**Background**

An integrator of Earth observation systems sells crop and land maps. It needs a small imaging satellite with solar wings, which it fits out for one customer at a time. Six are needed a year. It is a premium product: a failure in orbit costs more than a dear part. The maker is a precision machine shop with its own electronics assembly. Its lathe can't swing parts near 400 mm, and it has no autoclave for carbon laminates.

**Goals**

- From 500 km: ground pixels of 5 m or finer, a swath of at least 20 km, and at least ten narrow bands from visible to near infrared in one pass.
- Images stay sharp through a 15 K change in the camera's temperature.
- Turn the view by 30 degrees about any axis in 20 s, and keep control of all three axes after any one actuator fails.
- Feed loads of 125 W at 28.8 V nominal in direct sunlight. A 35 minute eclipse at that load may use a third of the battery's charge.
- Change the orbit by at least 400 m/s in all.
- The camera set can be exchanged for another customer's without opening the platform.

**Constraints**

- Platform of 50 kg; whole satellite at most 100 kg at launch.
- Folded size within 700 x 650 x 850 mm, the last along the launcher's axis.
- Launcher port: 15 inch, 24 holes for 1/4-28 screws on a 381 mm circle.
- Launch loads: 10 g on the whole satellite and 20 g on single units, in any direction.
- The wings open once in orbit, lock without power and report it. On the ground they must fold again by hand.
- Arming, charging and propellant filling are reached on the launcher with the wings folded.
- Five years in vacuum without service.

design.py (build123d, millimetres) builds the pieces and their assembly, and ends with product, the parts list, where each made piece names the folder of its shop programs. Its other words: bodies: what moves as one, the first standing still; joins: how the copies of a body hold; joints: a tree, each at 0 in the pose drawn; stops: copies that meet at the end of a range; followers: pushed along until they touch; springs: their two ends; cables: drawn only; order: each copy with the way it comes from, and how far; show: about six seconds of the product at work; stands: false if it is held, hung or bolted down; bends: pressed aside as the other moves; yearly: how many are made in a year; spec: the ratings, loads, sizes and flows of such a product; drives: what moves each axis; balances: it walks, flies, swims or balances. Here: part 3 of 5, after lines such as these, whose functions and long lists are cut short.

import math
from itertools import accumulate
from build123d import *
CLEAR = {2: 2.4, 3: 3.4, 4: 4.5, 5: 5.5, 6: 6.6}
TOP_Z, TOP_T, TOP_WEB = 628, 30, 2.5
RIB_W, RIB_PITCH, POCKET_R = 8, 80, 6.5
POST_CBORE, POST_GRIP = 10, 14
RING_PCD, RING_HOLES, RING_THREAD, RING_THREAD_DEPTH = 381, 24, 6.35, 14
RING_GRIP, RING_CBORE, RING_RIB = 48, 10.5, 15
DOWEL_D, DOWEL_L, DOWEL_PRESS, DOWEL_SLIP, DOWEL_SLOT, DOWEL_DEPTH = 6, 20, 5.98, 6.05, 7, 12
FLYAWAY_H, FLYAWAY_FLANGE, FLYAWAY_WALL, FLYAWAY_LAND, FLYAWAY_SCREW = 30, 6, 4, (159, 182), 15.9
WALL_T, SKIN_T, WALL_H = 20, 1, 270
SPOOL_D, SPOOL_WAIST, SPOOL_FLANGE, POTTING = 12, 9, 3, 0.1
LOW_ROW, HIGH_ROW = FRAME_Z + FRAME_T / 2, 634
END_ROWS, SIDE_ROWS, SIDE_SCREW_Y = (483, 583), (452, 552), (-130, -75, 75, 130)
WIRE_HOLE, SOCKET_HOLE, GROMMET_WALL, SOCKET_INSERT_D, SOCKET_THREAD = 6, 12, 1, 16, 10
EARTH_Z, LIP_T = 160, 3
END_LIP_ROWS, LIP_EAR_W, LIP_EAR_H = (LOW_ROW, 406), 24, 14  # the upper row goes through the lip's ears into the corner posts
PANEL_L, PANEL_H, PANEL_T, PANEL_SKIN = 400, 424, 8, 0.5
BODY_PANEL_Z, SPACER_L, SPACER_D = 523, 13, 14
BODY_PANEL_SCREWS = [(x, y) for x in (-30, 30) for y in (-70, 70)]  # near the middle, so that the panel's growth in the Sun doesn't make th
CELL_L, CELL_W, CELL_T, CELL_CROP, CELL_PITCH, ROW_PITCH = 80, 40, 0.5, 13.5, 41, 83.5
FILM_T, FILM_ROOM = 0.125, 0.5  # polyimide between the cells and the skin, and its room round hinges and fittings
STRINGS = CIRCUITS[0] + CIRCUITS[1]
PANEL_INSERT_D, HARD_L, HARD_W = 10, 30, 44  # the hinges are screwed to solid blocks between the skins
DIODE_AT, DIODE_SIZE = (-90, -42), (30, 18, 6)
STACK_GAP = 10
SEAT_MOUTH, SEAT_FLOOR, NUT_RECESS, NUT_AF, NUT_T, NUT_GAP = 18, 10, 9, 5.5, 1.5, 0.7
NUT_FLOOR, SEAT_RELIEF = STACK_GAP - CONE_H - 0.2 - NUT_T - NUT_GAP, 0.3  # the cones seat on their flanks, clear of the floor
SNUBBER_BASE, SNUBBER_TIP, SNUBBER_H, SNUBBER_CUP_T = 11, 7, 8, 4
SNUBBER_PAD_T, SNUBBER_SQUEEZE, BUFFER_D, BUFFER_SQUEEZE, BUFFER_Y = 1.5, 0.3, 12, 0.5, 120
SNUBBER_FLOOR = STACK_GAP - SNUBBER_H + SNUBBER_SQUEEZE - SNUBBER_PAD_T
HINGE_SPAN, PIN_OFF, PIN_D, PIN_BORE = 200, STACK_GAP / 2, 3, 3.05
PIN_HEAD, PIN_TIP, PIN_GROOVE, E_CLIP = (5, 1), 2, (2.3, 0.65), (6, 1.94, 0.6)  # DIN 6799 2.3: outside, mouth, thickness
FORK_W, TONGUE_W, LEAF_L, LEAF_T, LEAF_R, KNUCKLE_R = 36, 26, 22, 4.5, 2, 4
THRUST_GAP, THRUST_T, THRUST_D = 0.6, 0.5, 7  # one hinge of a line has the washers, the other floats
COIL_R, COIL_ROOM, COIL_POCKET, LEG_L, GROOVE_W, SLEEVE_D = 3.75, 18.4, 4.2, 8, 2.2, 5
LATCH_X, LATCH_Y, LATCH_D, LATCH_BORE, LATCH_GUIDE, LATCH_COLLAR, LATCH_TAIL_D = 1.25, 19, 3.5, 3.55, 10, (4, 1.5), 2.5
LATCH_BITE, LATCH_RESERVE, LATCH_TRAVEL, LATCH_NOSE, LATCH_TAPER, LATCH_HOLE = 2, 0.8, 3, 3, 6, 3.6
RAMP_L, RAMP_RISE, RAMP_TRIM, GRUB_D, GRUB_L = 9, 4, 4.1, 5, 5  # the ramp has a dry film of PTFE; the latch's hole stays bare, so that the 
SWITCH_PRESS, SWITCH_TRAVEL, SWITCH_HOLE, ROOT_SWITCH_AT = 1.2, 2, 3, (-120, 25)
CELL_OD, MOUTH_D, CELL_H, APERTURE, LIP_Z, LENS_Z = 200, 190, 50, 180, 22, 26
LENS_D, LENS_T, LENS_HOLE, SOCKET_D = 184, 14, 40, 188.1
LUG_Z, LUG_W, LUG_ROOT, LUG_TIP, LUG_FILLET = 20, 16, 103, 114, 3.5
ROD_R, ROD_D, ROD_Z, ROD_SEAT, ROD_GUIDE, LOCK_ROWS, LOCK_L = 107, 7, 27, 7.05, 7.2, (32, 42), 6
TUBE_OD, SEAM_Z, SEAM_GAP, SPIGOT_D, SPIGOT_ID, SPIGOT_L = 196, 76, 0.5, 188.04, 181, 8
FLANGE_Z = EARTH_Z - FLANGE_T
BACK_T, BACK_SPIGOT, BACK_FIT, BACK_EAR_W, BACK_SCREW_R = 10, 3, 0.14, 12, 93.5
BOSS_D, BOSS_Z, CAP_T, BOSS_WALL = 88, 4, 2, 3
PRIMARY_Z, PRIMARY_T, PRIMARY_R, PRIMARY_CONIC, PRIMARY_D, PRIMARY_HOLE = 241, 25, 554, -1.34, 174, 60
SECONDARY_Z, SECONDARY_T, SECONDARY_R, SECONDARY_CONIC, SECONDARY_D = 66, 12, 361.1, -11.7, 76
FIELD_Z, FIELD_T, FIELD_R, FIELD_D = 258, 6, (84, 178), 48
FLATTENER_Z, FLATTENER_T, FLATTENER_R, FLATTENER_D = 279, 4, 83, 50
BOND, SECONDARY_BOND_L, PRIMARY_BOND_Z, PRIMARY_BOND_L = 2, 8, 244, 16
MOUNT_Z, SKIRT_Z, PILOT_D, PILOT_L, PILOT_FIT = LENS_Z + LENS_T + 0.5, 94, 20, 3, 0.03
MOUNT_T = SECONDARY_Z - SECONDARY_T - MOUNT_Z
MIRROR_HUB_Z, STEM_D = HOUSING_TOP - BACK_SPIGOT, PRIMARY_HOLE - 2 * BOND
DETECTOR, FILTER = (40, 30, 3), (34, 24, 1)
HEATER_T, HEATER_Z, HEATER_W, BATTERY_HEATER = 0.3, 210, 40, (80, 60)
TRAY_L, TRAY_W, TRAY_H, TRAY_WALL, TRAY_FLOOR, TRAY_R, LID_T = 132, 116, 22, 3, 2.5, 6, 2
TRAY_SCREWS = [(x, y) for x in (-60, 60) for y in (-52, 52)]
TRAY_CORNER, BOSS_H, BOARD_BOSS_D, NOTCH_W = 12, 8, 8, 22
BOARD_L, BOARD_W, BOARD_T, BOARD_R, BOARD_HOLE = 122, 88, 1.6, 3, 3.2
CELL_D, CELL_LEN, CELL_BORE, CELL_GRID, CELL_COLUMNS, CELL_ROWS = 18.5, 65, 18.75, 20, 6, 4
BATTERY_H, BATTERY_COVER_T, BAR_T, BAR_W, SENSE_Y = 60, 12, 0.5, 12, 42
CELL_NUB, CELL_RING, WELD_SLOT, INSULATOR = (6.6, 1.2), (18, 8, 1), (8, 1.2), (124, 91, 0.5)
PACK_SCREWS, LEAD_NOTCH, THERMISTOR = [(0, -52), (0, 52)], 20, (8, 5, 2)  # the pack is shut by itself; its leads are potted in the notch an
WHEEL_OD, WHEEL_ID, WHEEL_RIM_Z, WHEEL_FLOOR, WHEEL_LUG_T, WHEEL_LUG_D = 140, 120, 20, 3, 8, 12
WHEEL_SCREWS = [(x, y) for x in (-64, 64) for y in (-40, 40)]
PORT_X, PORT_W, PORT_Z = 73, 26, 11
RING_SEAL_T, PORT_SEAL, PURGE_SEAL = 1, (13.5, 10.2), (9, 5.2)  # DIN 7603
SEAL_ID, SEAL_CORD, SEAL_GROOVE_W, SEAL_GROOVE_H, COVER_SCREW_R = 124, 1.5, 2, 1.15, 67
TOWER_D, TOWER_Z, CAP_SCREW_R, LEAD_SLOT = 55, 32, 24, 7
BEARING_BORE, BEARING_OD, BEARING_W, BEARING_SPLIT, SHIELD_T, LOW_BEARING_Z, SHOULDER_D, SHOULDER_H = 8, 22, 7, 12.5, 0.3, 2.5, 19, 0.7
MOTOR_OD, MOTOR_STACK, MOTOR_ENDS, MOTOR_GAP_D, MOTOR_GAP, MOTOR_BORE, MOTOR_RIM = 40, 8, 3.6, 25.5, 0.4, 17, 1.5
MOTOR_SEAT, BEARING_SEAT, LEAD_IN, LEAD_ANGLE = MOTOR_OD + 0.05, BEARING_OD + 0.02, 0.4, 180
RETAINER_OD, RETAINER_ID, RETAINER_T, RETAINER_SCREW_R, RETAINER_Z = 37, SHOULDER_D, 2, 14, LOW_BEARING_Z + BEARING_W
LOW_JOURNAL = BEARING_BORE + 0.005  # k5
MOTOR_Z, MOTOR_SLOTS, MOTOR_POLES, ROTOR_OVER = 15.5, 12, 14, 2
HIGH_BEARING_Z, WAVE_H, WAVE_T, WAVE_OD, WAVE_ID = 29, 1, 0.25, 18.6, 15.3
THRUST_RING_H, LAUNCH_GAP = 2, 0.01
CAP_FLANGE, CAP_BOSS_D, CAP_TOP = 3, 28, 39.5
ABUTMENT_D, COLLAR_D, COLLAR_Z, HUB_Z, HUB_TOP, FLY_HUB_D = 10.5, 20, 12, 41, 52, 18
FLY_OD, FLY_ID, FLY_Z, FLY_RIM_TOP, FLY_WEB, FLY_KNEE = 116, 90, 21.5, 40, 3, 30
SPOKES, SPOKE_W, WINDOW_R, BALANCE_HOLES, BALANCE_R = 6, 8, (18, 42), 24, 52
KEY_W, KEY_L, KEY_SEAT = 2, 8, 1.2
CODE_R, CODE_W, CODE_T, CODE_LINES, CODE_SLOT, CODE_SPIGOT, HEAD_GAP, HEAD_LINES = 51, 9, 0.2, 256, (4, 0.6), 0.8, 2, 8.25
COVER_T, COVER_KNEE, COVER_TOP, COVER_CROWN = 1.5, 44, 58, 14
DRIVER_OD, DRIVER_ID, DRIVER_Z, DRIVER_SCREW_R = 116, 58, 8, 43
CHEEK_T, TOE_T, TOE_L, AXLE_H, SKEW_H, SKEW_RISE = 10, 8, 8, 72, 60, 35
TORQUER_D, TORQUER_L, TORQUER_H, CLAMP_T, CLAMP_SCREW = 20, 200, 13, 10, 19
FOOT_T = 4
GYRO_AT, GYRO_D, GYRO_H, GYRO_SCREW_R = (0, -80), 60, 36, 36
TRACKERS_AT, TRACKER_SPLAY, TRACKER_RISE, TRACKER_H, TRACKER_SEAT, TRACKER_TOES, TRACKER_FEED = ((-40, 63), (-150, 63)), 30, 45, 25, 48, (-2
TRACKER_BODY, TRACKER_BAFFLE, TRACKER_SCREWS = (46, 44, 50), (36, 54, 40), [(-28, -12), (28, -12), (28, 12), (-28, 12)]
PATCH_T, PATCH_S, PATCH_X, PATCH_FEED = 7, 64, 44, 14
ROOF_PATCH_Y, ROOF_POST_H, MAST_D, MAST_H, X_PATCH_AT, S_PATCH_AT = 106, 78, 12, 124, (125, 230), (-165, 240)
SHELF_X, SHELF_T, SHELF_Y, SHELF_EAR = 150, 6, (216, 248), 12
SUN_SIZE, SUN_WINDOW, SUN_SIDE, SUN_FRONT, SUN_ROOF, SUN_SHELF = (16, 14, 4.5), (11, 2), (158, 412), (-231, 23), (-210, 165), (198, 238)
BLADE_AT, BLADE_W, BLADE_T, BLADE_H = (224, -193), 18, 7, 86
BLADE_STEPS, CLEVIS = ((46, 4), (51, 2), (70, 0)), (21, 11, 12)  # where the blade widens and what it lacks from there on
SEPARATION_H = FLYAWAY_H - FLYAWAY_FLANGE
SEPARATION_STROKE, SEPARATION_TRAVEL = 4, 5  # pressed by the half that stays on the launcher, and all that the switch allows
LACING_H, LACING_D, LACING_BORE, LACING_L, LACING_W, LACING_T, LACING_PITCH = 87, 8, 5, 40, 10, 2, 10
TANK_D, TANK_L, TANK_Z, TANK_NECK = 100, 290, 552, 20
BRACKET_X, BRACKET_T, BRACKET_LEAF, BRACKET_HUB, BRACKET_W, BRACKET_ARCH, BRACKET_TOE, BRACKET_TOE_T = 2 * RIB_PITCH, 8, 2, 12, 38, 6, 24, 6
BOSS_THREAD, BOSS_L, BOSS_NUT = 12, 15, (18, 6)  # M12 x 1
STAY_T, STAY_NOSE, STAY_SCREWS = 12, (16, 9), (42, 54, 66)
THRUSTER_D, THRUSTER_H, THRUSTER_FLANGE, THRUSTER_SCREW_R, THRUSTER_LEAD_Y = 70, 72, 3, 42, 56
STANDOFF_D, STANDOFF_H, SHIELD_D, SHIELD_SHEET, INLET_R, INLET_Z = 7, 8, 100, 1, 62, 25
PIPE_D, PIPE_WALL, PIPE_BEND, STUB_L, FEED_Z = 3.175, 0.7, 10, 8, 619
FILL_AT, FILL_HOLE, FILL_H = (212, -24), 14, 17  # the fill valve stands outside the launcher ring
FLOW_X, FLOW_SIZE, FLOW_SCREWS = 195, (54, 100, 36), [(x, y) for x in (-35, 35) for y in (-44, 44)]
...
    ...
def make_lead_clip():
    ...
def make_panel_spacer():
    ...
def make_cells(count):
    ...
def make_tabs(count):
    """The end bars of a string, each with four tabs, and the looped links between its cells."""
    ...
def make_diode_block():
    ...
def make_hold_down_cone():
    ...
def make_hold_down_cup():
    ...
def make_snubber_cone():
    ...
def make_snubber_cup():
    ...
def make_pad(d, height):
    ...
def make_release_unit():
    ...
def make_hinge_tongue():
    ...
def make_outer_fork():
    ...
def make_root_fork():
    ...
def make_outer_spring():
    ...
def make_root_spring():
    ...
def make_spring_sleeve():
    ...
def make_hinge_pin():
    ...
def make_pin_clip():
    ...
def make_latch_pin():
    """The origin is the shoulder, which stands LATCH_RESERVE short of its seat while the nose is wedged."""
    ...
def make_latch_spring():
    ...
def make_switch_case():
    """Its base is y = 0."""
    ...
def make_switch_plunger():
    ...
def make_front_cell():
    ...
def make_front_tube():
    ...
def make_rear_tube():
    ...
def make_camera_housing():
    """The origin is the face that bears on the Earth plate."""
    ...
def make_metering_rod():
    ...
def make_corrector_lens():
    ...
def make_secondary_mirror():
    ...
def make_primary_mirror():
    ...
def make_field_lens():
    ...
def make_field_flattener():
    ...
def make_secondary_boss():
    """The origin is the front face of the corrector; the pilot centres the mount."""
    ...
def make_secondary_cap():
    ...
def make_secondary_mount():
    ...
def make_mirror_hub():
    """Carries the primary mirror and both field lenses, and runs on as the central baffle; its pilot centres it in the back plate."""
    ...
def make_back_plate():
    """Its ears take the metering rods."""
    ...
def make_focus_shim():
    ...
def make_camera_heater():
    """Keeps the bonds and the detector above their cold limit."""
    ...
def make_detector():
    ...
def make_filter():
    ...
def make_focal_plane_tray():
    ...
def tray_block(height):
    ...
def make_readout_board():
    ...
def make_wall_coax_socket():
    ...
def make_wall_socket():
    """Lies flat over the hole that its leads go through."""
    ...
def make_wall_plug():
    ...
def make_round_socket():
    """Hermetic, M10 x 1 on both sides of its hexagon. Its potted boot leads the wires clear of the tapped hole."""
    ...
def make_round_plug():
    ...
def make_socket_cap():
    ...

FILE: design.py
def make_battery_cover():
    """One on each end of the block. The leads leave by the near one's notch; the far one's is the vent."""
    with BuildPart() as cover:
        tray_block(BATTERY_COVER_T)
        with BuildSketch():
            RectangleRounded(TRAY_L - 2 * TRAY_WALL, TRAY_W - 2 * TRAY_CORNER, POCKET_R)
            Rectangle(TRAY_L, LEAD_NOTCH, align=(Align.MIN, Align.CENTER))
        extrude(amount=BATTERY_COVER_T - TRAY_FLOOR, mode=Mode.SUBTRACT)
        drill(on(HERE, PACK_SCREWS, BATTERY_COVER_T), CLEAR[3], BATTERY_COVER_T)
    return cover.part


def make_battery_cell():
    nub, shoulder = CELL_NUB[0] / 2, CELL_LEN - CELL_NUB[1]
    return turned((0, 0), (CELL_D / 2, 0, 0.4), (CELL_D / 2, shoulder, 0.4), (nub, shoulder), (nub, CELL_LEN), (0, CELL_LEN))


def make_battery_insulator():
    with BuildPart() as sheet:
        with BuildSketch():
            RectangleRounded(*INSULATOR[:2], POCKET_R)
        extrude(amount=INSULATOR[2])
    return sheet.part


def bus_bar(columns, rows):
    with BuildPart() as bar:
        with BuildSketch():
            RectangleRounded((columns - 1) * CELL_GRID + BAR_W, (rows - 1) * CELL_GRID + BAR_W, 2)
            with GridLocations(CELL_GRID, CELL_GRID, columns, rows):
                SlotOverall(*WELD_SLOT, mode=Mode.SUBTRACT)  # sends the welding current through the can
        extrude(amount=BAR_T)
    return bar.part


def make_wide_bus_bar():
    return bus_bar(3, 2)


def make_long_bus_bar():
    return bus_bar(6, 1)


def make_pole_bus_bar():
    return bus_bar(3, 1)


# ---------------------------------------------------------------- reaction wheel
def make_wheel_base():
    r = WHEEL_OD / 2
    with BuildPart() as base:
        with BuildSketch() as body:
            Circle(r)
            Rectangle(2 * PORT_X, PORT_W)
            fillet([v for v in body.vertices() if abs(math.hypot(v.X, v.Y) - r) < 0.01], 4.5)
        extrude(amount=WHEEL_RIM_Z)
        with BuildSketch() as foot:
            Circle(r)
            for x, y in WHEEL_SCREWS[:2]:
                SlotCenterToCenter(2 * math.hypot(x, y), WHEEL_LUG_D, rotation=math.degrees(math.atan2(y, x)))
            fillet([v for v in foot.vertices() if abs(math.hypot(v.X, v.Y) - r) < 0.01 and abs(v.Y) > 1], 4.5)
        extrude(amount=WHEEL_LUG_T)
        drill([Pos(0, 0, WHEEL_RIM_Z)], WHEEL_ID, WHEEL_RIM_Z - WHEEL_FLOOR)
        Cylinder(TOWER_D / 2, TOWER_Z, align=STANDING)
        with Locations(*DRIVER_SPOTS):
            Cylinder(BOARD_BOSS_D / 2, DRIVER_Z, align=STANDING)
        for d, floor in ((MOTOR_SEAT, MOTOR_Z), (MOTOR_OD - 2, RETAINER_Z), (BEARING_SEAT, LOW_BEARING_Z), (SHOULDER_D, LOW_BEARING_Z - SHOULDER_H)):
            drill([Pos(0, 0, TOWER_Z)], d, TOWER_Z - floor)
        for d, mouth in ((MOTOR_SEAT, TOWER_Z), (BEARING_SEAT, RETAINER_Z)):
            with Locations((0, 0, mouth)):
                Cone(d / 2, d / 2 + LEAD_IN, LEAD_IN, align=HANGING, mode=Mode.SUBTRACT)
        with Locations(Rot(0, 0, LEAD_ANGLE) * Pos(TOWER_D / 2, 0, MOTOR_Z + MOTOR_STACK + 1)):
            Box(TOWER_D - MOTOR_OD + 6, LEAD_SLOT, TOWER_Z, align=STANDING, mode=Mode.SUBTRACT)  # the motor's leads leave here
        with BuildSketch(Plane.XY.offset(WHEEL_RIM_Z)):
            Circle((SEAL_ID + SEAL_CORD + SEAL_GROOVE_W) / 2)
            Circle((SEAL_ID + SEAL_CORD - SEAL_GROOVE_W) / 2, mode=Mode.SUBTRACT)
        extrude(amount=-SEAL_GROOVE_H, mode=Mode.SUBTRACT)
        tap(on(HERE, COVER_SPOTS, WHEEL_RIM_Z), 3)
        tap(on(HERE, CAP_SPOTS, TOWER_Z), 3)
        tap(on(HERE, DRIVER_SPOTS, DRIVER_Z), 3, 5.2)
        tap(on(HERE, RETAINER_SPOTS, RETAINER_Z), 3, 5)
        drill(on(HERE, WHEEL_SCREWS, WHEEL_LUG_T), CLEAR[4], WHEEL_LUG_T)
        drill([WHEEL_PORT], 10, PORT_X - WHEEL_ID / 2 + 1)
        drill([PURGE_PORT], 5, PORT_X - WHEEL_ID / 2 + 1)
    return base.part


def make_bearing_retainer():
    """Clamps the lower bearing's outer ring onto its shoulder."""
    with BuildPart() as retainer:
        add(sleeve(RETAINER_OD, RETAINER_ID, RETAINER_T))
        countersink(on(HERE, RETAINER_SPOTS, RETAINER_T), RETAINER_T, 3)
    return retainer.part


def make_bearing_cap():
    """The origin is the face that seats on the tower."""
    spigot, lip, top = HIGH_BEARING_Z - TOWER_Z, HIGH_BEARING_Z + BEARING_W + THRUST_RING_H + LAUNCH_GAP - TOWER_Z, CAP_TOP - TOWER_Z
    seat = BEARING_SEAT / 2
    with BuildPart() as cap:
        revolve(section((seat, spigot, 0.3), (MOTOR_SEAT / 2 - 0.01, spigot, 0.3), (MOTOR_SEAT / 2 - 0.01, 0), (TOWER_D / 2, 0), (TOWER_D / 2, CAP_FLANGE),
                        (CAP_BOSS_D / 2, CAP_FLANGE), (CAP_BOSS_D / 2, top, 0.5), (7, top), (7, lip), (seat, lip)), Axis.Z)
        drill(on(HERE, CAP_SPOTS, CAP_FLANGE), CLEAR[3], CAP_FLANGE)
    return cap.part


def make_thrust_ring():
    """Bears on the upper bearing's outer ring only. The wave washer lies in its recess, and its rim is the launch stop."""
    bore, land, rim, recess, floor = WAVE_ID / 2 - 0.15, SHOULDER_D / 2, BEARING_OD / 2 - 0.05, WAVE_OD / 2 + 0.2, THRUST_RING_H + LAUNCH_GAP - WAVE_H
    return turned((bore, SHIELD_T), (land, SHIELD_T), (land, 0), (rim, 0), (rim, THRUST_RING_H, 0.2), (recess, THRUST_RING_H), (recess, floor), (bore, floor))


def make_wheel_shaft():
    r, neck, seat = BEARING_BORE / 2, ABUTMENT_D / 2, (MOTOR_BORE - 0.03) / 2
    low, rotor, top = LOW_BEARING_Z + BEARING_W, MOTOR_Z - ROTOR_OVER, HUB_TOP - 0.5
    high = rotor + MOTOR_STACK + 2 * ROTOR_OVER
    with BuildPart() as shaft:
        revolve(section((0, LOW_BEARING_Z), (LOW_JOURNAL / 2, LOW_BEARING_Z, 0.4), (LOW_JOURNAL / 2, low), (neck, low), (neck, COLLAR_Z), (COLLAR_D / 2, COLLAR_Z), (COLLAR_D / 2, rotor), (seat, rotor),
                        (seat, high, 0.4), (neck, high), (neck, HIGH_BEARING_Z), (r, HIGH_BEARING_Z), (r, top, 0.4), (0, top)), Axis.Z)
        with BuildSketch(Plane(KEY_PLACE)):
            SlotOverall(KEY_L, KEY_W)
        extrude(amount=KEY_W, mode=Mode.SUBTRACT)
        tap([Pos(0, 0, top)], 3)
    return shaft.part

def make_flywheel():
    rim, bore, spigot = FLY_ID / 2, BEARING_BORE / 2 + 0.01, CODE_R - CODE_W / 2 - 0.1
    with BuildSketch() as windows:
        Circle(WINDOW_R[1])
        Circle(WINDOW_R[0], mode=Mode.SUBTRACT)
        for k in range(SPOKES // 2):
            Rectangle(FLY_OD, SPOKE_W, rotation=360 * k / SPOKES, mode=Mode.SUBTRACT)
        fillet(windows.vertices(), 4.5)
    with BuildPart() as wheel:
        revolve(section((rim, FLY_Z - CODE_SPIGOT), (spigot, FLY_Z - CODE_SPIGOT), (spigot, FLY_Z), (FLY_OD / 2, FLY_Z, 0.5), (FLY_OD / 2, FLY_RIM_TOP, 0.5),
                        (rim, FLY_RIM_TOP), (FLY_KNEE, HUB_Z + FLY_WEB), (FLY_HUB_D / 2, HUB_Z + FLY_WEB),
                        (FLY_HUB_D / 2, HUB_TOP, 0.5), (bore, HUB_TOP), (bore, HUB_Z), (FLY_KNEE, HUB_Z), (rim, FLY_RIM_TOP - FLY_WEB)), Axis.Z)
        extrude(windows.sketch, amount=HUB_TOP, mode=Mode.SUBTRACT)
        Box(BEARING_BORE / 2 + 1, KEY_W, HUB_TOP, align=(Align.MIN, Align.CENTER, Align.MIN), mode=Mode.SUBTRACT)  # DIN 6885 keyway
        tap(on(HERE, ring(BALANCE_R, BALANCE_HOLES), FLY_RIM_TOP), 3, 5)  # for balance screws
    return wheel.part


def make_code_ring():
    with BuildPart() as code:
        with BuildSketch():
            Circle(CODE_R + CODE_W / 2)
            Circle(CODE_R - CODE_W / 2, mode=Mode.SUBTRACT)
            with PolarLocations(CODE_R, CODE_LINES):
                Rectangle(*CODE_SLOT, mode=Mode.SUBTRACT)
        extrude(amount=-CODE_T)
    return code.part


def make_flywheel_spacer():
    return sleeve(ABUTMENT_D, BEARING_BORE + 0.05, HUB_Z - HIGH_BEARING_Z - BEARING_W)


def make_flywheel_washer():
    return sleeve(FLY_HUB_D - 4, CLEAR[3], 1.5)


def make_flywheel_key():
    with BuildPart() as key:
        with BuildSketch():
            SlotOverall(KEY_L, KEY_W)
        extrude(amount=KEY_W)
    return key.part


def cover_line():
    """The inside of the spun cover, from its crown to the edge of its flange."""
    corners = [(0, COVER_TOP), (COVER_CROWN, COVER_TOP), (WHEEL_ID / 2 - 0.5, COVER_KNEE + 2), (WHEEL_ID / 2 - 0.5, WHEEL_RIM_Z), (WHEEL_OD / 2, WHEEL_RIM_Z)]
    with BuildLine() as line:
        Polyline(*corners)
        for corner, radius in zip(corners[1:4], (20, 5, 2 * COVER_T)):
            fillet(line.vertices().sort_by_distance(corner)[0], radius)
    return line.wire()


def make_wheel_cover():
    inside = cover_line()
    with BuildPart() as cover:
        with BuildSketch(Plane.XZ):
            add(Face(inside.offset_2d(COVER_T, side=Side.LEFT, closed=True)))
        revolve(axis=Axis.Z)
        drill(on(HERE, COVER_SPOTS, WHEEL_RIM_Z + 2 * COVER_T), CLEAR[3], 2 * COVER_T)
    return cover.part


def make_wheel_driver_board():
    with BuildPart() as board:
        with BuildSketch():
            Circle(DRIVER_OD / 2)
            Circle(DRIVER_ID / 2, mode=Mode.SUBTRACT)
        extrude(amount=BOARD_T)
        drill(on(HERE, DRIVER_SPOTS, BOARD_T), BOARD_HOLE, BOARD_T)
    return board.part


def make_tachometer():
    """Two reflective sensors that look up at the code ring."""
    apart = CODE_R * math.tan(math.pi * HEAD_LINES / CODE_LINES)
    with BuildPart() as head:
        Box(8, 18, 4, align=STANDING)
        with Locations((0, -apart, 0), (0, apart, 0)):
            Box(6, 6, FLY_Z - CODE_T - HEAD_GAP - DRIVER_Z - BOARD_T, align=STANDING)
    return head.part


def make_motor_stack():
    with BuildPart() as stack:
        add(sleeve(MOTOR_OD, MOTOR_GAP_D, MOTOR_STACK))
        with PolarLocations(MOTOR_GAP_D / 2, MOTOR_SLOTS):
            Box(2.4, 1.2, MOTOR_STACK, align=STANDING, mode=Mode.SUBTRACT)
    return stack.part


def make_motor_windings():
    outer, inner = MOTOR_OD / 2 - MOTOR_RIM, MOTOR_GAP_D / 2 + 1.3
    with BuildPart() as windings:
        for foot, tip in ((0, -MOTOR_ENDS), (MOTOR_STACK, MOTOR_STACK + MOTOR_ENDS)):
            revolve(section((inner, foot), (outer, foot), (outer, tip, 1), (inner, tip, 1)), Axis.Z)
            with Locations((0, 0, tip)), PolarLocations((outer + inner) / 2, MOTOR_SLOTS):
                Box(outer - inner + 2, 0.8, 1.5 * MOTOR_ENDS, mode=Mode.SUBTRACT)
    return windings.part


def make_motor_hall_board():
    with BuildPart() as board:
        Cylinder(MOTOR_OD / 2 - 2, 1.2, align=STANDING)
        Cylinder(MOTOR_GAP_D / 2 + 0.4, 1.2, align=STANDING, mode=Mode.SUBTRACT)
        Box(MOTOR_OD, MOTOR_OD, 9, align=(Align.MIN, Align.CENTER, Align.CENTER), mode=Mode.SUBTRACT)
    return board.part


def make_motor_rotor():
    outer = MOTOR_GAP_D / 2 - MOTOR_GAP
    with BuildPart() as rotor, Locations((0, 0, MOTOR_STACK / 2)):
        Cylinder(outer, MOTOR_STACK + 2 * ROTOR_OVER)
        Cylinder(MOTOR_BORE / 2, MOTOR_STACK + 2 * ROTOR_OVER, mode=Mode.SUBTRACT)
        with PolarLocations(outer, MOTOR_POLES):
            Box(4, 0.5, MOTOR_STACK + 2 * ROTOR_OVER, mode=Mode.SUBTRACT)
    return rotor.part


def shield_line(gap):
    """Where the two rings part: the shields reach into recesses of the inner ring."""
    r, lip = BEARING_SPLIT / 2 + gap, SHIELD_T - gap
    return [(r - SHIELD_T, 0), (r - SHIELD_T, lip), (r, lip), (r, BEARING_W - lip), (r - SHIELD_T, BEARING_W - lip), (r - SHIELD_T, BEARING_W)]


def make_bearing_inner_ring():
    return turned((BEARING_BORE / 2, 0), *shield_line(0), (BEARING_BORE / 2, BEARING_W))


def make_bearing_outer_ring():
    return turned(*shield_line(0.05), (BEARING_OD / 2, BEARING_W, 0.3), (BEARING_OD / 2, 0, 0.3))


def make_wave_washer():
    wave, turns = (WAVE_H - WAVE_T) / 2, [math.radians(10 * k) for k in range(36)]
    rims = [Edge.make_spline([(d / 2 * math.cos(a), d / 2 * math.sin(a), wave + wave * math.cos(3 * a)) for a in turns], periodic=True) for d in (WAVE_ID, WAVE_OD)]
    with BuildPart() as washer:
        extrude(Face.make_surface_from_curves(*rims), amount=WAVE_T, dir=UP)
    return washer.part


def cheek(outline, window, toes, face):
    """A plate on edge: y = 0 stands on the deck frame, and the wheel is screwed to the face."""
    with BuildPart() as plate:
        extrude(outline, amount=CHEEK_T / 2, both=True)
        extrude(window, amount=CHEEK_T / 2, both=True, mode=Mode.SUBTRACT)
        drill([at((u, TOE_T, 0), (0, 1, 0)) for u in toes], CLEAR[4], TOE_T)
        tap([face * Pos(s * WHEEL_SCREWS[-1][1], 0) for s in SIDES], 4, 9.5)
    return plate.part


def make_upright_cheek():
    front, rear, top = UPRIGHT_TOES[0] + TOE_L, UPRIGHT_TOES[1] - TOE_L, AXLE_H + WHEEL_SCREWS[-1][1] + TOE_L
    outline = rounded([(rear, 0), (front, 0), (front, TOE_T), (0, TOE_T), (0, top), (-16, top), (rear + 20, TOE_T), (rear, TOE_T)], [0, 0, 0, 4.5, 2, 4.5, 4.5, 0])
    window = rounded([(-36, 10), (-15, 10), (-15, 82)], [4.5] * 3)
    return cheek(outline, window, UPRIGHT_TOES, at((0, AXLE_H, 0), (1, 0, 0), (0, 1, 0)))


def make_skew_cheek():
    normal, toe = Vector(SKEW_WAY[0], SKEW_WAY[2]), SKEW_TOE + TOE_L
    slope, middle = normal.rotate(Axis.Z, 90), Vector(0, SKEW_H)
    low, high = (middle + slope * (s * (WHEEL_SCREWS[-1][1] + TOE_L)) for s in (-1, 1))
    back = high - normal * 14
    outline = rounded([(-toe, 0), (toe, 0), (toe, TOE_T), (low.X, TOE_T), (low.X, low.Y), (high.X, high.Y), (back.X, back.Y), (back.X, TOE_T), (-toe, TOE_T)], [0, 0, 0, 4.5, 0, 2, 2, 4.5, 0])
    window = rounded([(-31, 9), (14, 9), (-31, 73)], [4.5] * 3)
    return cheek(outline, window, (SKEW_TOE, -SKEW_TOE), at(middle, normal, slope))


# ---------------------------------------------------------------- torque rods, sensors and antennas
def make_torque_rod():
    end, r = TORQUER_L / 2, TORQUER_D / 2
    return turned((0, -end), (r - 4, -end, 1), (r - 4, 6 - end), (r, 6 - end, 1), (r, end - 6, 1), (r - 4, end - 6), (r - 4, end, 1), (0, end))


def make_torque_rod_clamp():
    r, foot = TORQUER_D / 2 + 2.5, CLAMP_SCREW + 5
    half = [(foot, 0), (foot, FOOT_T), (r, FOOT_T), (r, TORQUER_H + r)]
    with BuildPart() as clamp:
        extrude(Plane.YZ * rounded(mirrored(half), [0, 0, 2.5, r - 0.5, r - 0.5, 2.5, 0, 0]), amount=CLAMP_T / 2, both=True)
        drill([at((CLAMP_T / 2, 0, TORQUER_H), (1, 0, 0))], TORQUER_D + 0.1, CLAMP_T)
        drill(on(HERE, [(0, s * CLAMP_SCREW) for s in SIDES], FOOT_T), CLEAR[4], FOOT_T)
    return clamp.part


def feet(spots):
    """The screwed lugs of a bought unit."""
    with BuildSketch() as lugs:
        for x, y in spots:
            with Locations((x / 2, y / 2)):
                SlotCenterToCenter(math.hypot(x, y), 10, rotation=math.degrees(math.atan2(y, x)))
    extrude(lugs.sketch, amount=FOOT_T)
    drill(on(HERE, spots, FOOT_T), CLEAR[4], FOOT_T)


def make_case(size, spots):
    """A bought unit in a milled case with a screwed lid."""
    with BuildPart() as case:
        with BuildSketch():
            RectangleRounded(*size[:2], 3)
        extrude(amount=size[2] - 2)
        with BuildSketch():
            RectangleRounded(size[0] - 3, size[1] - 3, 2)
        extrude(amount=size[2])
        feet(spots)
    return case.part


def make_gyro():
    with BuildPart() as gyro:
        revolve(section((0, 0), (GYRO_D / 2, 0), (GYRO_D / 2, GYRO_H, 3), (0, GYRO_H)), Axis.Z)
        feet(GYRO_SPOTS)
    return gyro.part


def make_tracker_cheek():
    """A wedge on edge: y = 0 stands on the back wall, and two of them carry a star tracker."""
    slope, middle = Vector(1, 0).rotate(Axis.Z, TRACKER_RISE), Vector(0, TRACKER_H)
    normal, (rear, front) = slope.rotate(Axis.Z, 90), (toe + s * 5 for toe, s in zip(TRACKER_TOES, (-1, 1)))
    low, high = (middle + slope * (s * TRACKER_SEAT / 2) for s in (-1, 1))
    back = high - normal * 7
    outline = rounded([(rear, 0), (front, 0), (front, FOOT_T), (back.X, FOOT_T), (back.X, back.Y), (high.X, high.Y), (low.X, low.Y), (low.X, FOOT_T), (rear, FOOT_T)],
                      [0, 0, 0, LUG_FILLET, 2, 0, 0, LUG_FILLET, 0])
    with BuildPart() as plate:
        extrude(outline, amount=CHEEK_T / 2, both=True)
        drill([at((u, FOOT_T, 0), (0, 1, 0)) for u in TRACKER_TOES], CLEAR[4], FOOT_T)
        tap([at(middle + slope * v, normal) for _, v in TRACKER_SCREWS[1:3]], 4, 9.5)
    return plate.part


def make_star_tracker():
    neck, mouth, length = TRACKER_BAFFLE
    baffle = turned((0, 0), (neck / 2, 0), (mouth / 2, length), (mouth / 2 - 1.5, length), (neck / 2 - 6, 4), (0, 4))
    with BuildPart() as tracker:
        add(make_case(TRACKER_BODY, TRACKER_SCREWS))
        with Locations(at((0, TRACKER_BODY[1] / 2, TRACKER_BODY[2] / 2 + 3), (0, 1, 0))):
            add(baffle)
    return tracker.part


def make_patch_antenna(d):
    with BuildPart() as antenna:
        revolve(section((0, 0), (d / 2, 0), (d / 2, PATCH_T, 1.5), (0, PATCH_T)), Axis.Z)
        feet([(s * (d / 2 + 5), 0) for s in SIDES])
    return antenna.part


def make_antenna_post():
    return sleeve(LACING_D, LACING_BORE, ROOF_POST_H)


def make_antenna_mast():
    with BuildPart() as mast:
        revolve(section((0, -MAST_H), (MAST_D / 2, -MAST_H, 0.3), (MAST_D / 2, 0, 0.3), (0, 0)), Axis.Z)
        tap([HERE, Pos(0, 0, -MAST_H) * FLIP], 4)
    return mast.part


def make_antenna_shelf():
    """Held under the Earth plate's rim by two of its screws; drilled for the masts of either antenna."""
    ears = [spot for spot in seen_from(SHELVES[0], on(EARTH, SHELF_SPOTS)) if abs(spot[0]) < SHELF_X]
    (x, y), (near, far) = ears[-1], SHELF_Y
    half = [(x + SHELF_EAR, far), (x + SHELF_EAR, y - SHELF_EAR / 2), (x - SHELF_EAR / 2, y - SHELF_EAR / 2), (x - SHELF_EAR / 2, near)]
    radii = [POCKET_R, LEAF_R, SHELF_EAR / 2, 4.5]
    with BuildPart() as shelf:
        extrude(rounded(mirrored(half), radii + radii[::-1]), amount=SHELF_T, dir=UP)
        drill(on(HERE, ears, SHELF_T), CLEAR[5], SHELF_T)
        drill(on(HERE, seen_from(SHELVES[0], MASTS[:2]) + seen_from(SHELVES[1], MASTS[2:]), SHELF_T), CLEAR[4], SHELF_T)
    return shelf.part


def make_sun_sensor_body():
    with BuildPart() as body:
        Box(*SUN_SIZE, align=STANDING)
        chamfer(body.edges().filter_by(Axis.Z), 1.5)
    return body.part


def make_sun_sensor_window():
    d, height = SUN_WINDOW
    return turned((0, 0), (d / 2, 0), (d / 2, height, 1), (0, height))


def make_magnetometer():
    """The sensor head stands on a slim boom, away from the wheels and rods."""
    x, lack, edge = BLADE_W / 2, 3, []
    for z, then in ((BLADE_STEPS[0][0] - 6, lack), *BLADE_STEPS):
        edge += [(x - lack, z), (x - then, z)]
        lack = then
    corners = [*dict.fromkeys([(-x, 0), (edge[0][0], 0), *edge]), (x, BLADE_H), (-x, BLADE_H)]
    with BuildPart() as boom:
        extrude(Plane.XZ * rounded(corners, [0] * (len(corners) - 2) + [2, 2]), amount=BLADE_T / 2, both=True)
        Box(*CLEVIS, align=STANDING)
        with Locations((-15, 12, 0)):
            Box(46, 24 + BLADE_T, FOOT_T, align=STANDING)
        drill(on(HERE, BLADE_SPOTS, FOOT_T), CLEAR[4], FOOT_T)
    return boom.part


def make_separation_switch():
    top = SEPARATION_H - 2
    floor = top - 6 - SEPARATION_TRAVEL
    return turned((0, -7), (4, -7, 0.5), (4, 0), (7, 0), (7, top, 1), (2.05, top), (2.05, floor), (0, floor))


def make_separation_plunger():
    foot, tip = SEPARATION_H - 8, SEPARATION_H + SEPARATION_STROKE
    return turned((0, foot), (2, foot), (2, tip, 0.8), (0, tip))


def make_lacing_post():
    return sleeve(LACING_D, LACING_BORE, LACING_H)


def make_lacing_bar():
    with BuildPart() as bar:
        with BuildSketch(), Locations((LACING_L / 2, 0)):
            SlotCenterToCenter(LACING_L, LACING_W)
        extrude(amount=LACING_T)
        drill(on(HERE, [(x, 0) for x in range(0, LACING_L + 1, LACING_PITCH)], LACING_T), CLEAR[4], LACING_T)
    return bar.part


# ---------------------------------------------------------------- propulsion
def stub(place):
    """A unit's pipe end, to which a line is orbital-welded."""
    with Locations(place):
        Cylinder(PIPE_D / 2, STUB_L + 1, align=HANGING)
    drill([place], PIPE_D - 2 * PIPE_WALL, STUB_L)


def make_xenon_tank():
    with BuildPart() as tank:
        with BuildSketch():
            SlotOverall(TANK_L, TANK_D)
            split(bisect_by=Plane.ZX)
        revolve(axis=Axis.X)
        for s, length in zip(SIDES, (BOSS_L, BRACKET_T - 0.5)):
            with Locations(at((s * TANK_SHOULDER, 0, 0), (s, 0, 0))):
                add(turned((0, -TANK_NECK), (TANK_NECK / 2, -TANK_NECK), (TANK_NECK / 2, 0), (BOSS_THREAD / 2, 0), (BOSS_THREAD / 2, length, 0.7), (0, length)))
        tap([at((0.5 - TANK_SHOULDER - BRACKET_T, 0, 0), (-1, 0, 0))], 6, 15)
        stub(at((TANK_MOUTH, 0, 0), (1, 0, 0)))
    return tank.part


def make_tank_bracket():
    """A leaf between a hub and two feet, stiff across the tank and soft along it; the thruster's feed line passes between the feet."""
    toe, heel, cheek = BRACKET_TOE + 5, BRACKET_H - BRACKET_TOE_T, (BRACKET_T - BRACKET_LEAF) / 2
    half = [(BRACKET_HUB, -BRACKET_HUB), (BRACKET_HUB, 0), (BRACKET_W / 2 - 1, heel - 10), (BRACKET_W / 2 - 1, heel), (toe, heel), (toe, BRACKET_H)]
    radii = [BRACKET_HUB - 1, 0, 0, 2.2, 0, 0]
    with BuildPart() as bracket:
        with BuildSketch():
            add(rounded(mirrored(half), radii + radii[::-1]))
            with Locations((0, BRACKET_H)):
                SlotOverall(2 * (TOP_Z - FEED_Z + BRACKET_ARCH), 2 * BRACKET_ARCH, rotation=90, mode=Mode.SUBTRACT)
            Circle(BOSS_THREAD / 2 + 0.05, mode=Mode.SUBTRACT)
        extrude(amount=BRACKET_T / 2, both=True)
        with BuildSketch(Plane.YZ), Locations(*[((BRACKET_HUB + heel) / 2, s * (BRACKET_T + cheek) / 2) for s in SIDES]):
            RectangleRounded(heel - BRACKET_HUB, 3 * cheek, cheek)
        extrude(amount=toe, both=True, mode=Mode.SUBTRACT)
        drill(BRACKET_TOES, CLEAR[4], BRACKET_TOE_T)
    return bracket.part


def make_tank_stay():
    """A strut from the tank's blind boss, at the origin, up to the launcher plate."""
    (nose, eye), near, far = STAY_NOSE, STAY_SCREWS[0] - 6, STAY_SCREWS[-1] + 6
    corners = [(0, -eye), (nose, -eye), (nose, eye), (far, BRACKET_H - 20), (far, BRACKET_H), (near, BRACKET_H), (near, BRACKET_H - 14), (0, eye + 5)]
    with BuildPart() as stay:
        extrude(rounded(corners, [0, LEAF_R, 4.5, 4.5, 0, 0, 4.5, 0]), amount=STAY_T / 2, both=True)
        drill([STAY_EYE], CLEAR[6], nose)
        tap(STAY_FEET, 4)
    return stay.part


def make_thruster():
    r, top, flange, elbow = THRUSTER_D / 2, THRUSTER_H, THRUSTER_SCREW_R + 6, INLET_Z + STUB_L + 4
    with BuildPart() as thruster:
        revolve(section((0, 0), (flange, 0), (flange, THRUSTER_FLANGE), (r, THRUSTER_FLANGE), (r, top, 1.5), (21, top), (21, top - 18), (13, top - 18), (13, top), (0, top)), Axis.Z)
        with Locations((-THRUSTER_SCREW_R, 0, 0)):
            Cylinder(5, top, align=STANDING)  # cathode
        with Locations((0, 0, elbow)):
            Box(INLET_R + 4, 8, 8, align=(Align.MIN, Align.CENTER, Align.CENTER))  # xenon inlet
        stub(at((INLET_R, 0, INLET_Z), DOWN))
        drill(on(HERE, THRUSTER_SPOTS, THRUSTER_FLANGE), CLEAR[4], THRUSTER_FLANGE)
    return thruster.part


def make_thruster_spacer():
    return sleeve(STANDOFF_D, CLEAR[4], STANDOFF_H)


def make_heat_shield():
    with BuildPart() as shield:
        Cylinder(SHIELD_D / 2, SHIELD_SHEET, align=STANDING)
        drill(on(HERE, THRUSTER_SPOTS, SHIELD_SHEET), CLEAR[4], SHIELD_SHEET)
    return shield.part


def make_flow_controller():
    fill = FLOW.inverse() * ROOF * Pos(*FILL_AT, FILL_H)
    with BuildPart() as unit:
        add(make_case(FLOW_SIZE, FLOW_SCREWS))
        stub(FLOW.inverse() * at((INLET_X, 0, FLOW_INLET), DOWN))
        stub(FLOW.inverse() * at((FLOW_OUTLET, 0, FEED_Z), (-1, 0, 0)))
        with Locations(fill):
            Cylinder(4.5, TOP_T + FILL_H, align=HANGING)
        with BuildSketch(Plane(fill)):
            RegularPolygon(5.5, 6, major_radius=False)  # the fill valve's cap
        extrude(amount=-10)
    return unit.part


def pipe(corners):
    with BuildPart() as line:
        with BuildLine() as path:
            FilletPolyline(*corners, radius=PIPE_BEND)
        with BuildSketch(Plane.YZ):
            Circle(PIPE_D / 2)
            Circle(PIPE_D / 2 - PIPE_WALL, mode=Mode.SUBTRACT)
        sweep(path=path.wire())
    return line.part


def make_tank_line():
    return pipe(TANK_LINE)


def make_feed_line():
    return pipe(FEED_LINE)


# ---------------------------------------------------------------- assembly
WALLS = [(FRONT, FRONT_SPOOLS + PANEL_SPOOLS, FRONT_INSERTS), (BACK, BACK_SPOOLS, BACK_INSERTS), *[(flank, SIDE_SPOOLS, SIDE_INSERTS) for flank in FLANKS],
         (DECK, DECK_SPOTS, []), (EARTH, [], [])]
GROMMETS = {name: (hole, [dict(cuts).get(hole, []) for cuts in (FRONT_CUTS, BACK_CUTS, SIDE_CUTS, SIDE_CUTS, [], [])])
            for name, hole in (("Wire grommet", WIRE_HOLE), ("Socket grommet", SOCKET_HOLE))}
PANEL_BLOCKS = [HARD_POINTS[1] + HARD_POINTS[-1]] * 2 + [HARD_POINTS[1]] * 2 + [[]]
PANEL_CLIPS = [list(CLIP_SPOTS.values())] * 2 + [[CLIP_SPOTS[1]]] * 2 + [[]]
STRING_SIZES = {"Long": 7, "Short": 3, "Single": 1}
CORE_AT, UNDER_SKIN = Pos(0, 0, -SKIN_T), Pos(0, 0, SKIN_T - WALL_T)
PANEL_CORE_AT, PANEL_BACK_AT = Pos(0, 0, -PANEL_SKIN), Pos(0, 0, PANEL_SKIN - PANEL_T)
LATCH_SEAT, LATCH_FOOT = Pos(LATCH_X, LATCH_Y, TONGUE_W / 2 - LATCH_GUIDE - LATCH_RESERVE), Pos(LATCH_X, LATCH_Y, GRUB_L - TONGUE_W / 2)
LIP_SCREWS = [end_screws(s, END_LIP_ROWS, WALL_T + LIP_T) for s in SIDES] + [side_screws(s, SIDE_SCREW_Y, [LOW_ROW], WALL_T + LIP_T) for s in SIDES]
FOOT_SCREWS = FLOOR_FOOT_SCREWS + CEILING_FOOT_SCREWS + ROOF_FOOT_SCREWS + [place for tracker in TRACKERS for place in on(tracker, TRACKER_SCREWS, FOOT_T)]
WALL_FOOT_SCREWS = [CLAMP_SCREWS[2], CLAMP_SCREWS[0], TRACKER_TOE_SCREWS, *[[place * FLIP for place in on(release, RELEASE_SPOTS, -FOOT_T)] for release in RELEASES]]
RIM_SPOTS = [spot for spot in EARTH_SPOTS if spot not in SHELF_SPOTS]
BOARDS = [place * Pos(0, 0, BOSS_H) for place in TRAYS + FOCAL_TRAYS]


def strings(count):
    return [panel * Pos(start, row * ROW_PITCH, FILM_T) for panel in PANELS for start, row, cells in STRINGS if cells == count]


def lift(places, z):
    return [place * Pos(0, 0, z) for place in places]


def each(places, spots, z=0):
    return [spot for place in places for spot in on(place, spots, z)]


def placed(piece, places):
    return [place * piece for place in places]


def grommets(hole, rows):
    return placed(make_grommet(hole), [place for (wall, *_), spots in zip(WALLS, rows) for place in on(wall, spots)])


if __name__ == "__main__":
    m3x6, m3x8, m4x12, m4x16, m5x25 = (make_cap_screw(*size) for size in ((3, 6), (3, 8), (4, 12), (4, 16), (5, 25)))
    wall_screw, hinge_screw = make_washer_screw(30), make_sunk_screw(4, 10)
    assembly = Compound(children=[
        DECK * make_deck_frame(),  # Deck frame-1
        CEILING * make_launcher_plate(),  # Launcher plate-1
        *placed(make_corner_post(), POSTS),  # Corner post
        *placed(m5x25, [p * FLIP for p in on(FLOOR, POST_SPOTS, -POST_GRIP)] + on(CEILING, POST_SPOTS, POST_GRIP)),  # Post screw
        ROOF * make_launcher_ring(),  # Launcher ring-1
        *placed(make_dowel(), on(ROOF, DOWEL_SPOTS, -DOWEL_L / 2)),  # Ring dowel
        *placed(make_cap_screw(6, 60), on(ROOF, RING_SPOTS, RING_GRIP)),  # Ring screw
        FLYAWAY * make_separation_ring(),  # Separation ring-1
        *placed(make_cap_screw(RING_THREAD, FLYAWAY_SCREW), on(FLYAWAY, ring(RING_PCD / 2, RING_HOLES), FLYAWAY_FLANGE)),  # Port screw
        *placed(make_front_wall_skin(), [FRONT, FRONT * UNDER_SKIN]),  # Front wall skin
        FRONT * CORE_AT * wall_core(*FRONT_WALL),  # Front wall core-1
        *placed(make_back_wall_skin(), [BACK, BACK * UNDER_SKIN]),  # Back wall skin
        BACK * CORE_AT * wall_core(*BACK_WALL),  # Back wall core-1
        *placed(make_side_wall_skin(), [flank * skin for flank in FLANKS for skin in (HERE, UNDER_SKIN)]),  # Side wall skin
        *placed(wall_core(*SIDE_WALL), [flank * CORE_AT for flank in FLANKS]),  # Side wall core
        *placed(make_deck_skin(), [DECK, DECK * UNDER_SKIN]),  # Deck skin
        DECK * CORE_AT * wall_core(*DECK_PANEL),  # Deck core-1
        *placed(make_earth_plate_skin(), [EARTH, EARTH * UNDER_SKIN]),  # Earth plate skin
        EARTH * CORE_AT * wall_core(*EARTH_PANEL),  # Earth plate core-1
        *placed(make_wall_spool(), [p for wall, spots, _ in WALLS for p in on(wall, spots, -SKIN_T)]),  # Wall spool
        *placed(make_rim_spool(), on(EARTH, EARTH_SPOTS, -SKIN_T)),  # Rim spool
        *placed(make_wall_insert(), [p for wall, _, spots in WALLS for p in on(wall, spots, -SKIN_T)]),  # Wall insert
        *placed(make_camera_insert(), on(EARTH, EARTH_MOUNTS, -SKIN_T)),  # Camera insert
        *placed(make_socket_insert(), on(BACK, BACK_SOCKETS, -SKIN_T)),  # Socket insert
        *grommets(*GROMMETS["Wire grommet"]),  # Wire grommet
        *grommets(*GROMMETS["Socket grommet"]),  # Socket grommet
        *placed(wall_screw, END_SCREWS[-1] + END_SCREWS[1] + SIDE_SCREWS[1] + SIDE_SCREWS[-1]),  # Wall screw
        *placed(wall_screw, [p * FLIP for p in on(DECK, DECK_SPOTS, -WALL_T) + on(EARTH, RIM_SPOTS, -WALL_T)]),  # Deck screw

        *placed(make_end_isogrid(), END_GRIDS),  # End isogrid wall
        *placed(make_side_isogrid(), SIDE_GRIDS),  # Side isogrid wall
        *placed(make_lip_screw(), [p for row in LIP_SCREWS for p in row]),  # Lip screw

        *placed(make_inner_panel_face(), INNER_PANELS),  # Inner panel face
        *placed(panel_core(PANEL_BLOCKS[0], FITTING_CUTS), lift(INNER_PANELS, -PANEL_SKIN)),  # Inner panel core
        *placed(make_inner_panel_back(), [panel * PANEL_BACK_AT for panel in INNER_PANELS]),  # Inner panel back
        *placed(make_outer_panel_face(), OUTER_PANELS),  # Outer panel face
        *placed(panel_core(PANEL_BLOCKS[2], FITTING_CUTS), lift(OUTER_PANELS, -PANEL_SKIN)),  # Outer panel core
        *placed(make_outer_panel_back(), [panel * PANEL_BACK_AT for panel in OUTER_PANELS]),  # Outer panel back
        BODY_PANEL * make_body_panel_face(),  # Body panel face-1
        BODY_PANEL * PANEL_CORE_AT * panel_core([], [(PANEL_INSERT_D + POTTING, BODY_PANEL_SCREWS), *FITTING_CUTS[2:]]),  # Body panel core-1
        BODY_PANEL * PANEL_BACK_AT * make_body_panel_back(),  # Body panel back-1
        *placed(make_panel_insert(), on(BODY_PANEL, BODY_PANEL_SCREWS, -PANEL_SKIN)),  # Panel insert
        *placed(panel_film(FORK_W, FILM_CUTS), lift(INNER_PANELS, FILM_T)),  # Inner panel film
        *placed(panel_film(TONGUE_W, FILM_CUTS), lift(OUTER_PANELS, FILM_T)),  # Outer panel film
        BODY_PANEL * Pos(0, 0, FILM_T) * panel_film(0, FILM_CUTS[2:]),  # Body panel film-1
        *placed(make_hinge_block(), [panel * PANEL_CORE_AT * block for panel, blocks in zip(PANELS, PANEL_BLOCKS) for block in blocks]),  # Hinge block
        *placed(make_lead_clip(), [p for panel, spots in zip(PANELS, PANEL_CLIPS) for p in on(panel, spots, -PANEL_T)]),  # Lead clip
        *placed(make_cells(7), strings(7)),  # Long string cells
        *placed(make_tabs(7), strings(7)),  # Long string tabs
        *placed(make_cells(3), strings(3)),  # Short string cells
        *placed(make_tabs(3), strings(3)),  # Short string tabs
        *placed(make_cells(1), strings(1)),  # Single string cells
        *placed(make_tabs(1), strings(1)),  # Single string tabs
        *placed(make_diode_block(), each(PANELS, [DIODE_AT], -PANEL_T)),  # Diode block
        *placed(make_panel_spacer(), on(BODY_PANEL, BODY_PANEL_SCREWS, -PANEL_T - SPACER_L)),  # Panel spacer
        *placed(make_cap_screw(4, 40), [p * FLIP for p in on(BODY_PANEL, BODY_PANEL_SCREWS, -PANEL_T - SPACER_L - WALL_T)]),  # Panel screw
        *placed(make_hold_down_cone(), INNER_PANELS),  # Hold-down cone
        *placed(make_hold_down_cup(), OUTER_PANELS),  # Hold-down cup
        *placed(make_cap_screw(3, 25), [p * FLIP for p in lift(OUTER_PANELS, -PANEL_T)]),  # Hold-down bolt
        *placed(sleeve(7, 3.2, 0.5), lift(OUTER_PANELS, NUT_FLOOR)),  # Bolt wave washer
        *placed(make_nut(3, NUT_AF, NUT_T), lift(OUTER_PANELS, NUT_FLOOR + NUT_GAP)),  # Retaining nut
        *placed(make_snubber_cone(), each(INNER_PANELS, SNUBBER_SPOTS)),  # Snubber cone
        *placed(make_snubber_cup(), each(OUTER_PANELS, SNUBBER_SPOTS)),  # Snubber cup
        *placed(make_pad(SNUBBER_TIP + 1, SNUBBER_PAD_T), each(OUTER_PANELS, SNUBBER_SPOTS, SNUBBER_FLOOR)),  # Snubber pad
        *placed(make_pad(BUFFER_D, STACK_GAP + BUFFER_SQUEEZE), BUFFERS),  # Wing buffer
        *placed(make_release_unit(), RELEASES),  # Release unit

        *placed(make_root_fork(), ROOT_HINGES),  # Root fork
        *placed(make_outer_fork(), OUTER_HINGES),  # Outer fork
        *placed(make_hinge_tongue(), HINGES),  # Hinge tongue
        *placed(make_hinge_pin(), HINGES),  # Hinge pin
        *placed(make_pin_clip(), lift(HINGES, -FORK_W / 2 - PIN_GROOVE[1])),  # Pin clip
        *placed(sleeve(THRUST_D, PIN_D + 0.2, THRUST_T), [h * side * Pos(0, 0, TONGUE_W / 2) for h in HINGES[::2] for side in (HERE, FLIP)]),  # Thrust washer
        *placed(make_root_spring(), ROOT_HINGES),  # Root spring
        *placed(make_outer_spring(), OUTER_HINGES),  # Outer spring
        *placed(make_spring_sleeve(), lift(HINGES, 0.2 - COIL_ROOM / 2)),  # Spring sleeve
        *placed(make_latch_pin(), [hinge * LATCH_SEAT for hinge in HINGES]),  # Latch pin
        *placed(make_latch_spring(), [hinge * LATCH_FOOT for hinge in HINGES]),  # Latch spring
        *placed(make_latch_screw(), [p * FLIP for p in each(HINGES, [(LATCH_X, LATCH_Y)], -TONGUE_W / 2)]),  # Latch screw
        *placed(hinge_screw, [hinge * TONGUE_SCREW for hinge in HINGES]),  # Tongue screw
        *placed(hinge_screw, [h * s for h in ROOT_HINGES for s in ROOT_FORK_SCREWS] + [h * s for h in OUTER_HINGES for s in OUTER_FORK_SCREWS]),  # Fork screw
        *placed(make_switch_case(), ROOT_SWITCHES + OUTER_SWITCHES + LOCK_SWITCHES),  # Microswitch case
        *placed(make_switch_plunger(), ROOT_SWITCHES + [switch * Pos(0, -SWITCH_PRESS) for switch in OUTER_SWITCHES + LOCK_SWITCHES]),  # Microswitch plunger

        *placed(make_front_cell(), CAMERAS),  # Front cell
        *placed(make_corrector_lens(), lift(CAMERAS, LENS_Z)),  # Corrector lens
        *placed(sleeve(SOCKET_D, LENS_D, LENS_T), lift(CAMERAS, LENS_Z)),  # Corrector bond
        *placed(sleeve(LENS_HOLE, LENS_HOLE - 2 * BOND, LENS_T), lift(CAMERAS, LENS_Z)),  # Boss bond
        *placed(make_secondary_boss(), lift(CAMERAS, LENS_Z)),  # Secondary boss
        *placed(make_secondary_cap(), lift(CAMERAS, BOSS_Z)),  # Secondary cap
        *placed(make_secondary_mount(), lift(CAMERAS, MOUNT_Z)),  # Secondary mount
        *placed(make_cap_screw(5, 30), [p * FLIP for p in lift(CAMERAS, LENS_Z - BOSS_WALL)]),  # Secondary screw
        *placed(make_secondary_mirror(), lift(CAMERAS, MOUNT_Z + MOUNT_T)),  # Secondary mirror
        *placed(sleeve(SECONDARY_D + 2 * BOND, SECONDARY_D, SECONDARY_BOND_L), lift(CAMERAS, MOUNT_Z + MOUNT_T)),  # Secondary bond
        *placed(make_front_tube(), lift(CAMERAS, CELL_H)),  # Front tube
        *placed(make_rear_tube(), lift(CAMERAS, SEAM_Z)),  # Rear tube
        *placed(make_camera_housing(), lift(CAMERAS, EARTH_Z)),  # Camera housing
        *placed(make_camera_heater(), lift(CAMERAS, HEATER_Z)),  # Camera heater
        *placed(make_metering_rod(), each(CAMERAS, ROD_SPOTS, ROD_Z)),  # Metering rod
        *placed(m4x16, [p * FLIP for p in each(CAMERAS, ROD_SPOTS, LUG_Z)]),  # Rod screw
        *placed(m3x6, [camera * p for camera in CAMERAS for p in lock_screws(ROD_D / 2 + LOCK_L)]),  # Lock screw
        *placed(m5x25, [p * FLIP for p in each(CAMERAS, EAR_SPOTS, FLANGE_Z)]),  # Camera screw
        *placed(make_back_plate(), CAMERA_BACKS),  # Back plate
        *placed(m4x16, each(CAMERA_BACKS, BACK_SPOTS, BACK_T)),  # Back plate screw
        *placed(make_cap_screw(4, 20), each(CAMERA_BACKS, ROD_SPOTS, BACK_T)),  # Ear screw
        *placed(make_mirror_hub(), lift(CAMERA_BACKS, -BACK_SPIGOT)),  # Mirror hub
        *placed(make_cap_screw(4, 20), each(CAMERA_BACKS, HUB_SPOTS, BACK_T)),  # Hub screw
        *placed(make_primary_mirror(), lift(CAMERAS, PRIMARY_Z)),  # Primary mirror
        *placed(sleeve(PRIMARY_HOLE, STEM_D, PRIMARY_BOND_L), lift(CAMERAS, PRIMARY_BOND_Z)),  # Primary bond
        *placed(make_field_lens(), lift(CAMERAS, FIELD_Z)),  # Field lens
        *placed(make_field_flattener(), lift(CAMERAS, FLATTENER_Z)),  # Field flattener
        *placed(make_focus_shim(), lift(CAMERA_BACKS, BACK_T)),  # Focus shim
        *placed(make_focal_plane_tray(), FOCAL_TRAYS),  # Focal plane tray
        *placed(make_readout_board(), BOARDS[6:]),  # Readout board
        *placed(make_detector(), lift(BOARDS[6:], BOARD_T)),  # Line detector
        BOARDS[6] * Pos(0, 0, BOARD_T + DETECTOR[2]) * make_filter(),  # Visible filter-1
        BOARDS[7] * Pos(0, 0, BOARD_T + DETECTOR[2]) * make_filter(),  # Red-edge filter-1
        BOARDS[8] * Pos(0, 0, BOARD_T + DETECTOR[2]) * make_filter(),  # Infrared filter-1
        *placed(make_cap_screw(4, 35), [p * FLIP for p in each(FOCAL_TRAYS, TRAY_SCREWS)]),  # Focal plane screw

        *placed(make_upright_cheek(), CHEEKS[:4]),  # Upright cheek
        *placed(make_skew_cheek(), CHEEKS[4:]),  # Skew cheek
        *placed(m4x16, TOE_SCREWS),  # Cheek screw
        *placed(make_wheel_base(), WHEELS),  # Wheel base
        *placed(m4x16, each(WHEELS, WHEEL_SCREWS, WHEEL_LUG_T)),  # Wheel screw
        *placed(make_bearing_outer_ring(), [w * Pos(0, 0, z) for w in WHEELS for z in (LOW_BEARING_Z, HIGH_BEARING_Z)]),  # Bearing outer ring
        *placed(make_bearing_inner_ring(), [w * Pos(0, 0, z) for w in WHEELS for z in (LOW_BEARING_Z, HIGH_BEARING_Z)]),  # Bearing inner ring
        *placed(make_thrust_ring(), lift(WHEELS, HIGH_BEARING_Z + BEARING_W)),  # Thrust ring
        *placed(make_wave_washer(), lift(WHEELS, HIGH_BEARING_Z + BEARING_W + THRUST_RING_H + LAUNCH_GAP - WAVE_H)),  # Wave spring washer
        *placed(make_motor_stack(), lift(WHEELS, MOTOR_Z)),  # Motor stator
        *placed(make_motor_windings(), lift(WHEELS, MOTOR_Z)),  # Motor windings
        *placed(make_motor_hall_board(), lift(WHEELS, MOTOR_Z + MOTOR_STACK + MOTOR_ENDS)),  # Motor Hall board
        *placed(make_motor_rotor(), lift(WHEELS, MOTOR_Z)),  # Motor rotor
        *placed(make_wheel_shaft(), WHEELS),  # Wheel shaft
        *placed(make_bearing_retainer(), lift(WHEELS, RETAINER_Z)),  # Bearing retainer
        *placed(make_sunk_screw(3, 6), each(WHEELS, RETAINER_SPOTS, RETAINER_Z + RETAINER_T)),  # Retainer screw
        *placed(make_bearing_cap(), lift(WHEELS, TOWER_Z)),  # Bearing cap
        *placed(m3x8, each(WHEELS, CAP_SPOTS, TOWER_Z + CAP_FLANGE)),  # Cap screw
        *placed(make_flywheel_spacer(), lift(WHEELS, HIGH_BEARING_Z + BEARING_W)),  # Flywheel spacer
        *placed(make_flywheel_key(), [wheel * KEY_PLACE for wheel in WHEELS]),  # Flywheel key
        *placed(make_flywheel(), WHEELS),  # Flywheel
        *placed(make_code_ring(), lift(WHEELS, FLY_Z)),  # Code ring
        *placed(make_flywheel_washer(), lift(WHEELS, HUB_TOP)),  # Flywheel washer
        *placed(m3x8, lift(WHEELS, HUB_TOP + 1.5)),  # Flywheel screw
        *placed(make_wheel_driver_board(), lift(WHEELS, DRIVER_Z)),  # Wheel driver board
        *placed(m3x6, each(WHEELS, DRIVER_SPOTS, DRIVER_Z + BOARD_T)),  # Driver screw
        *placed(make_tachometer(), [wheel * TACHOMETER for wheel in WHEELS]),  # Tachometer
        *placed(o_ring(SEAL_ID, SEAL_CORD), lift(WHEELS, WHEEL_RIM_Z - SEAL_GROOVE_H / 2)),  # Cover O-ring
        *placed(make_wheel_cover(), WHEELS),  # Wheel cover
        *placed(m3x8, each(WHEELS, COVER_SPOTS, WHEEL_RIM_Z + COVER_T)),  # Cover screw
        *placed(sleeve(*PURGE_SEAL, RING_SEAL_T), [wheel * PURGE_PORT for wheel in WHEELS]),  # Purge seal
        *placed(make_cap_screw(5, 8), lift([wheel * PURGE_PORT for wheel in WHEELS], RING_SEAL_T)),  # Purge plug
        *placed(sleeve(*PORT_SEAL, RING_SEAL_T), [wheel * WHEEL_PORT for wheel in WHEELS]),  # Socket seal
        *placed(make_round_socket(), [wheel * WHEEL_SOCKET for wheel in WHEELS] + [SAFETY, UMBILICAL]),  # Round socket
        *placed(make_round_plug(), [wheel * WHEEL_SOCKET for wheel in WHEELS]),  # Wheel plug
        SAFETY * make_round_plug(),  # Safety plug-1
        UMBILICAL * make_socket_cap(),  # Socket cap-1
        *placed(make_wall_socket(), WALL_SOCKETS),  # Wall socket
        *placed(make_wall_plug(), WALL_SOCKETS),  # Wall plug
        *placed(make_wall_socket(), BREAKS),  # Break socket
        *placed(make_wall_plug(), BREAKS),  # Break plug
        *placed(make_wall_coax_socket(), ANTENNA_SOCKETS),  # SMA wall socket
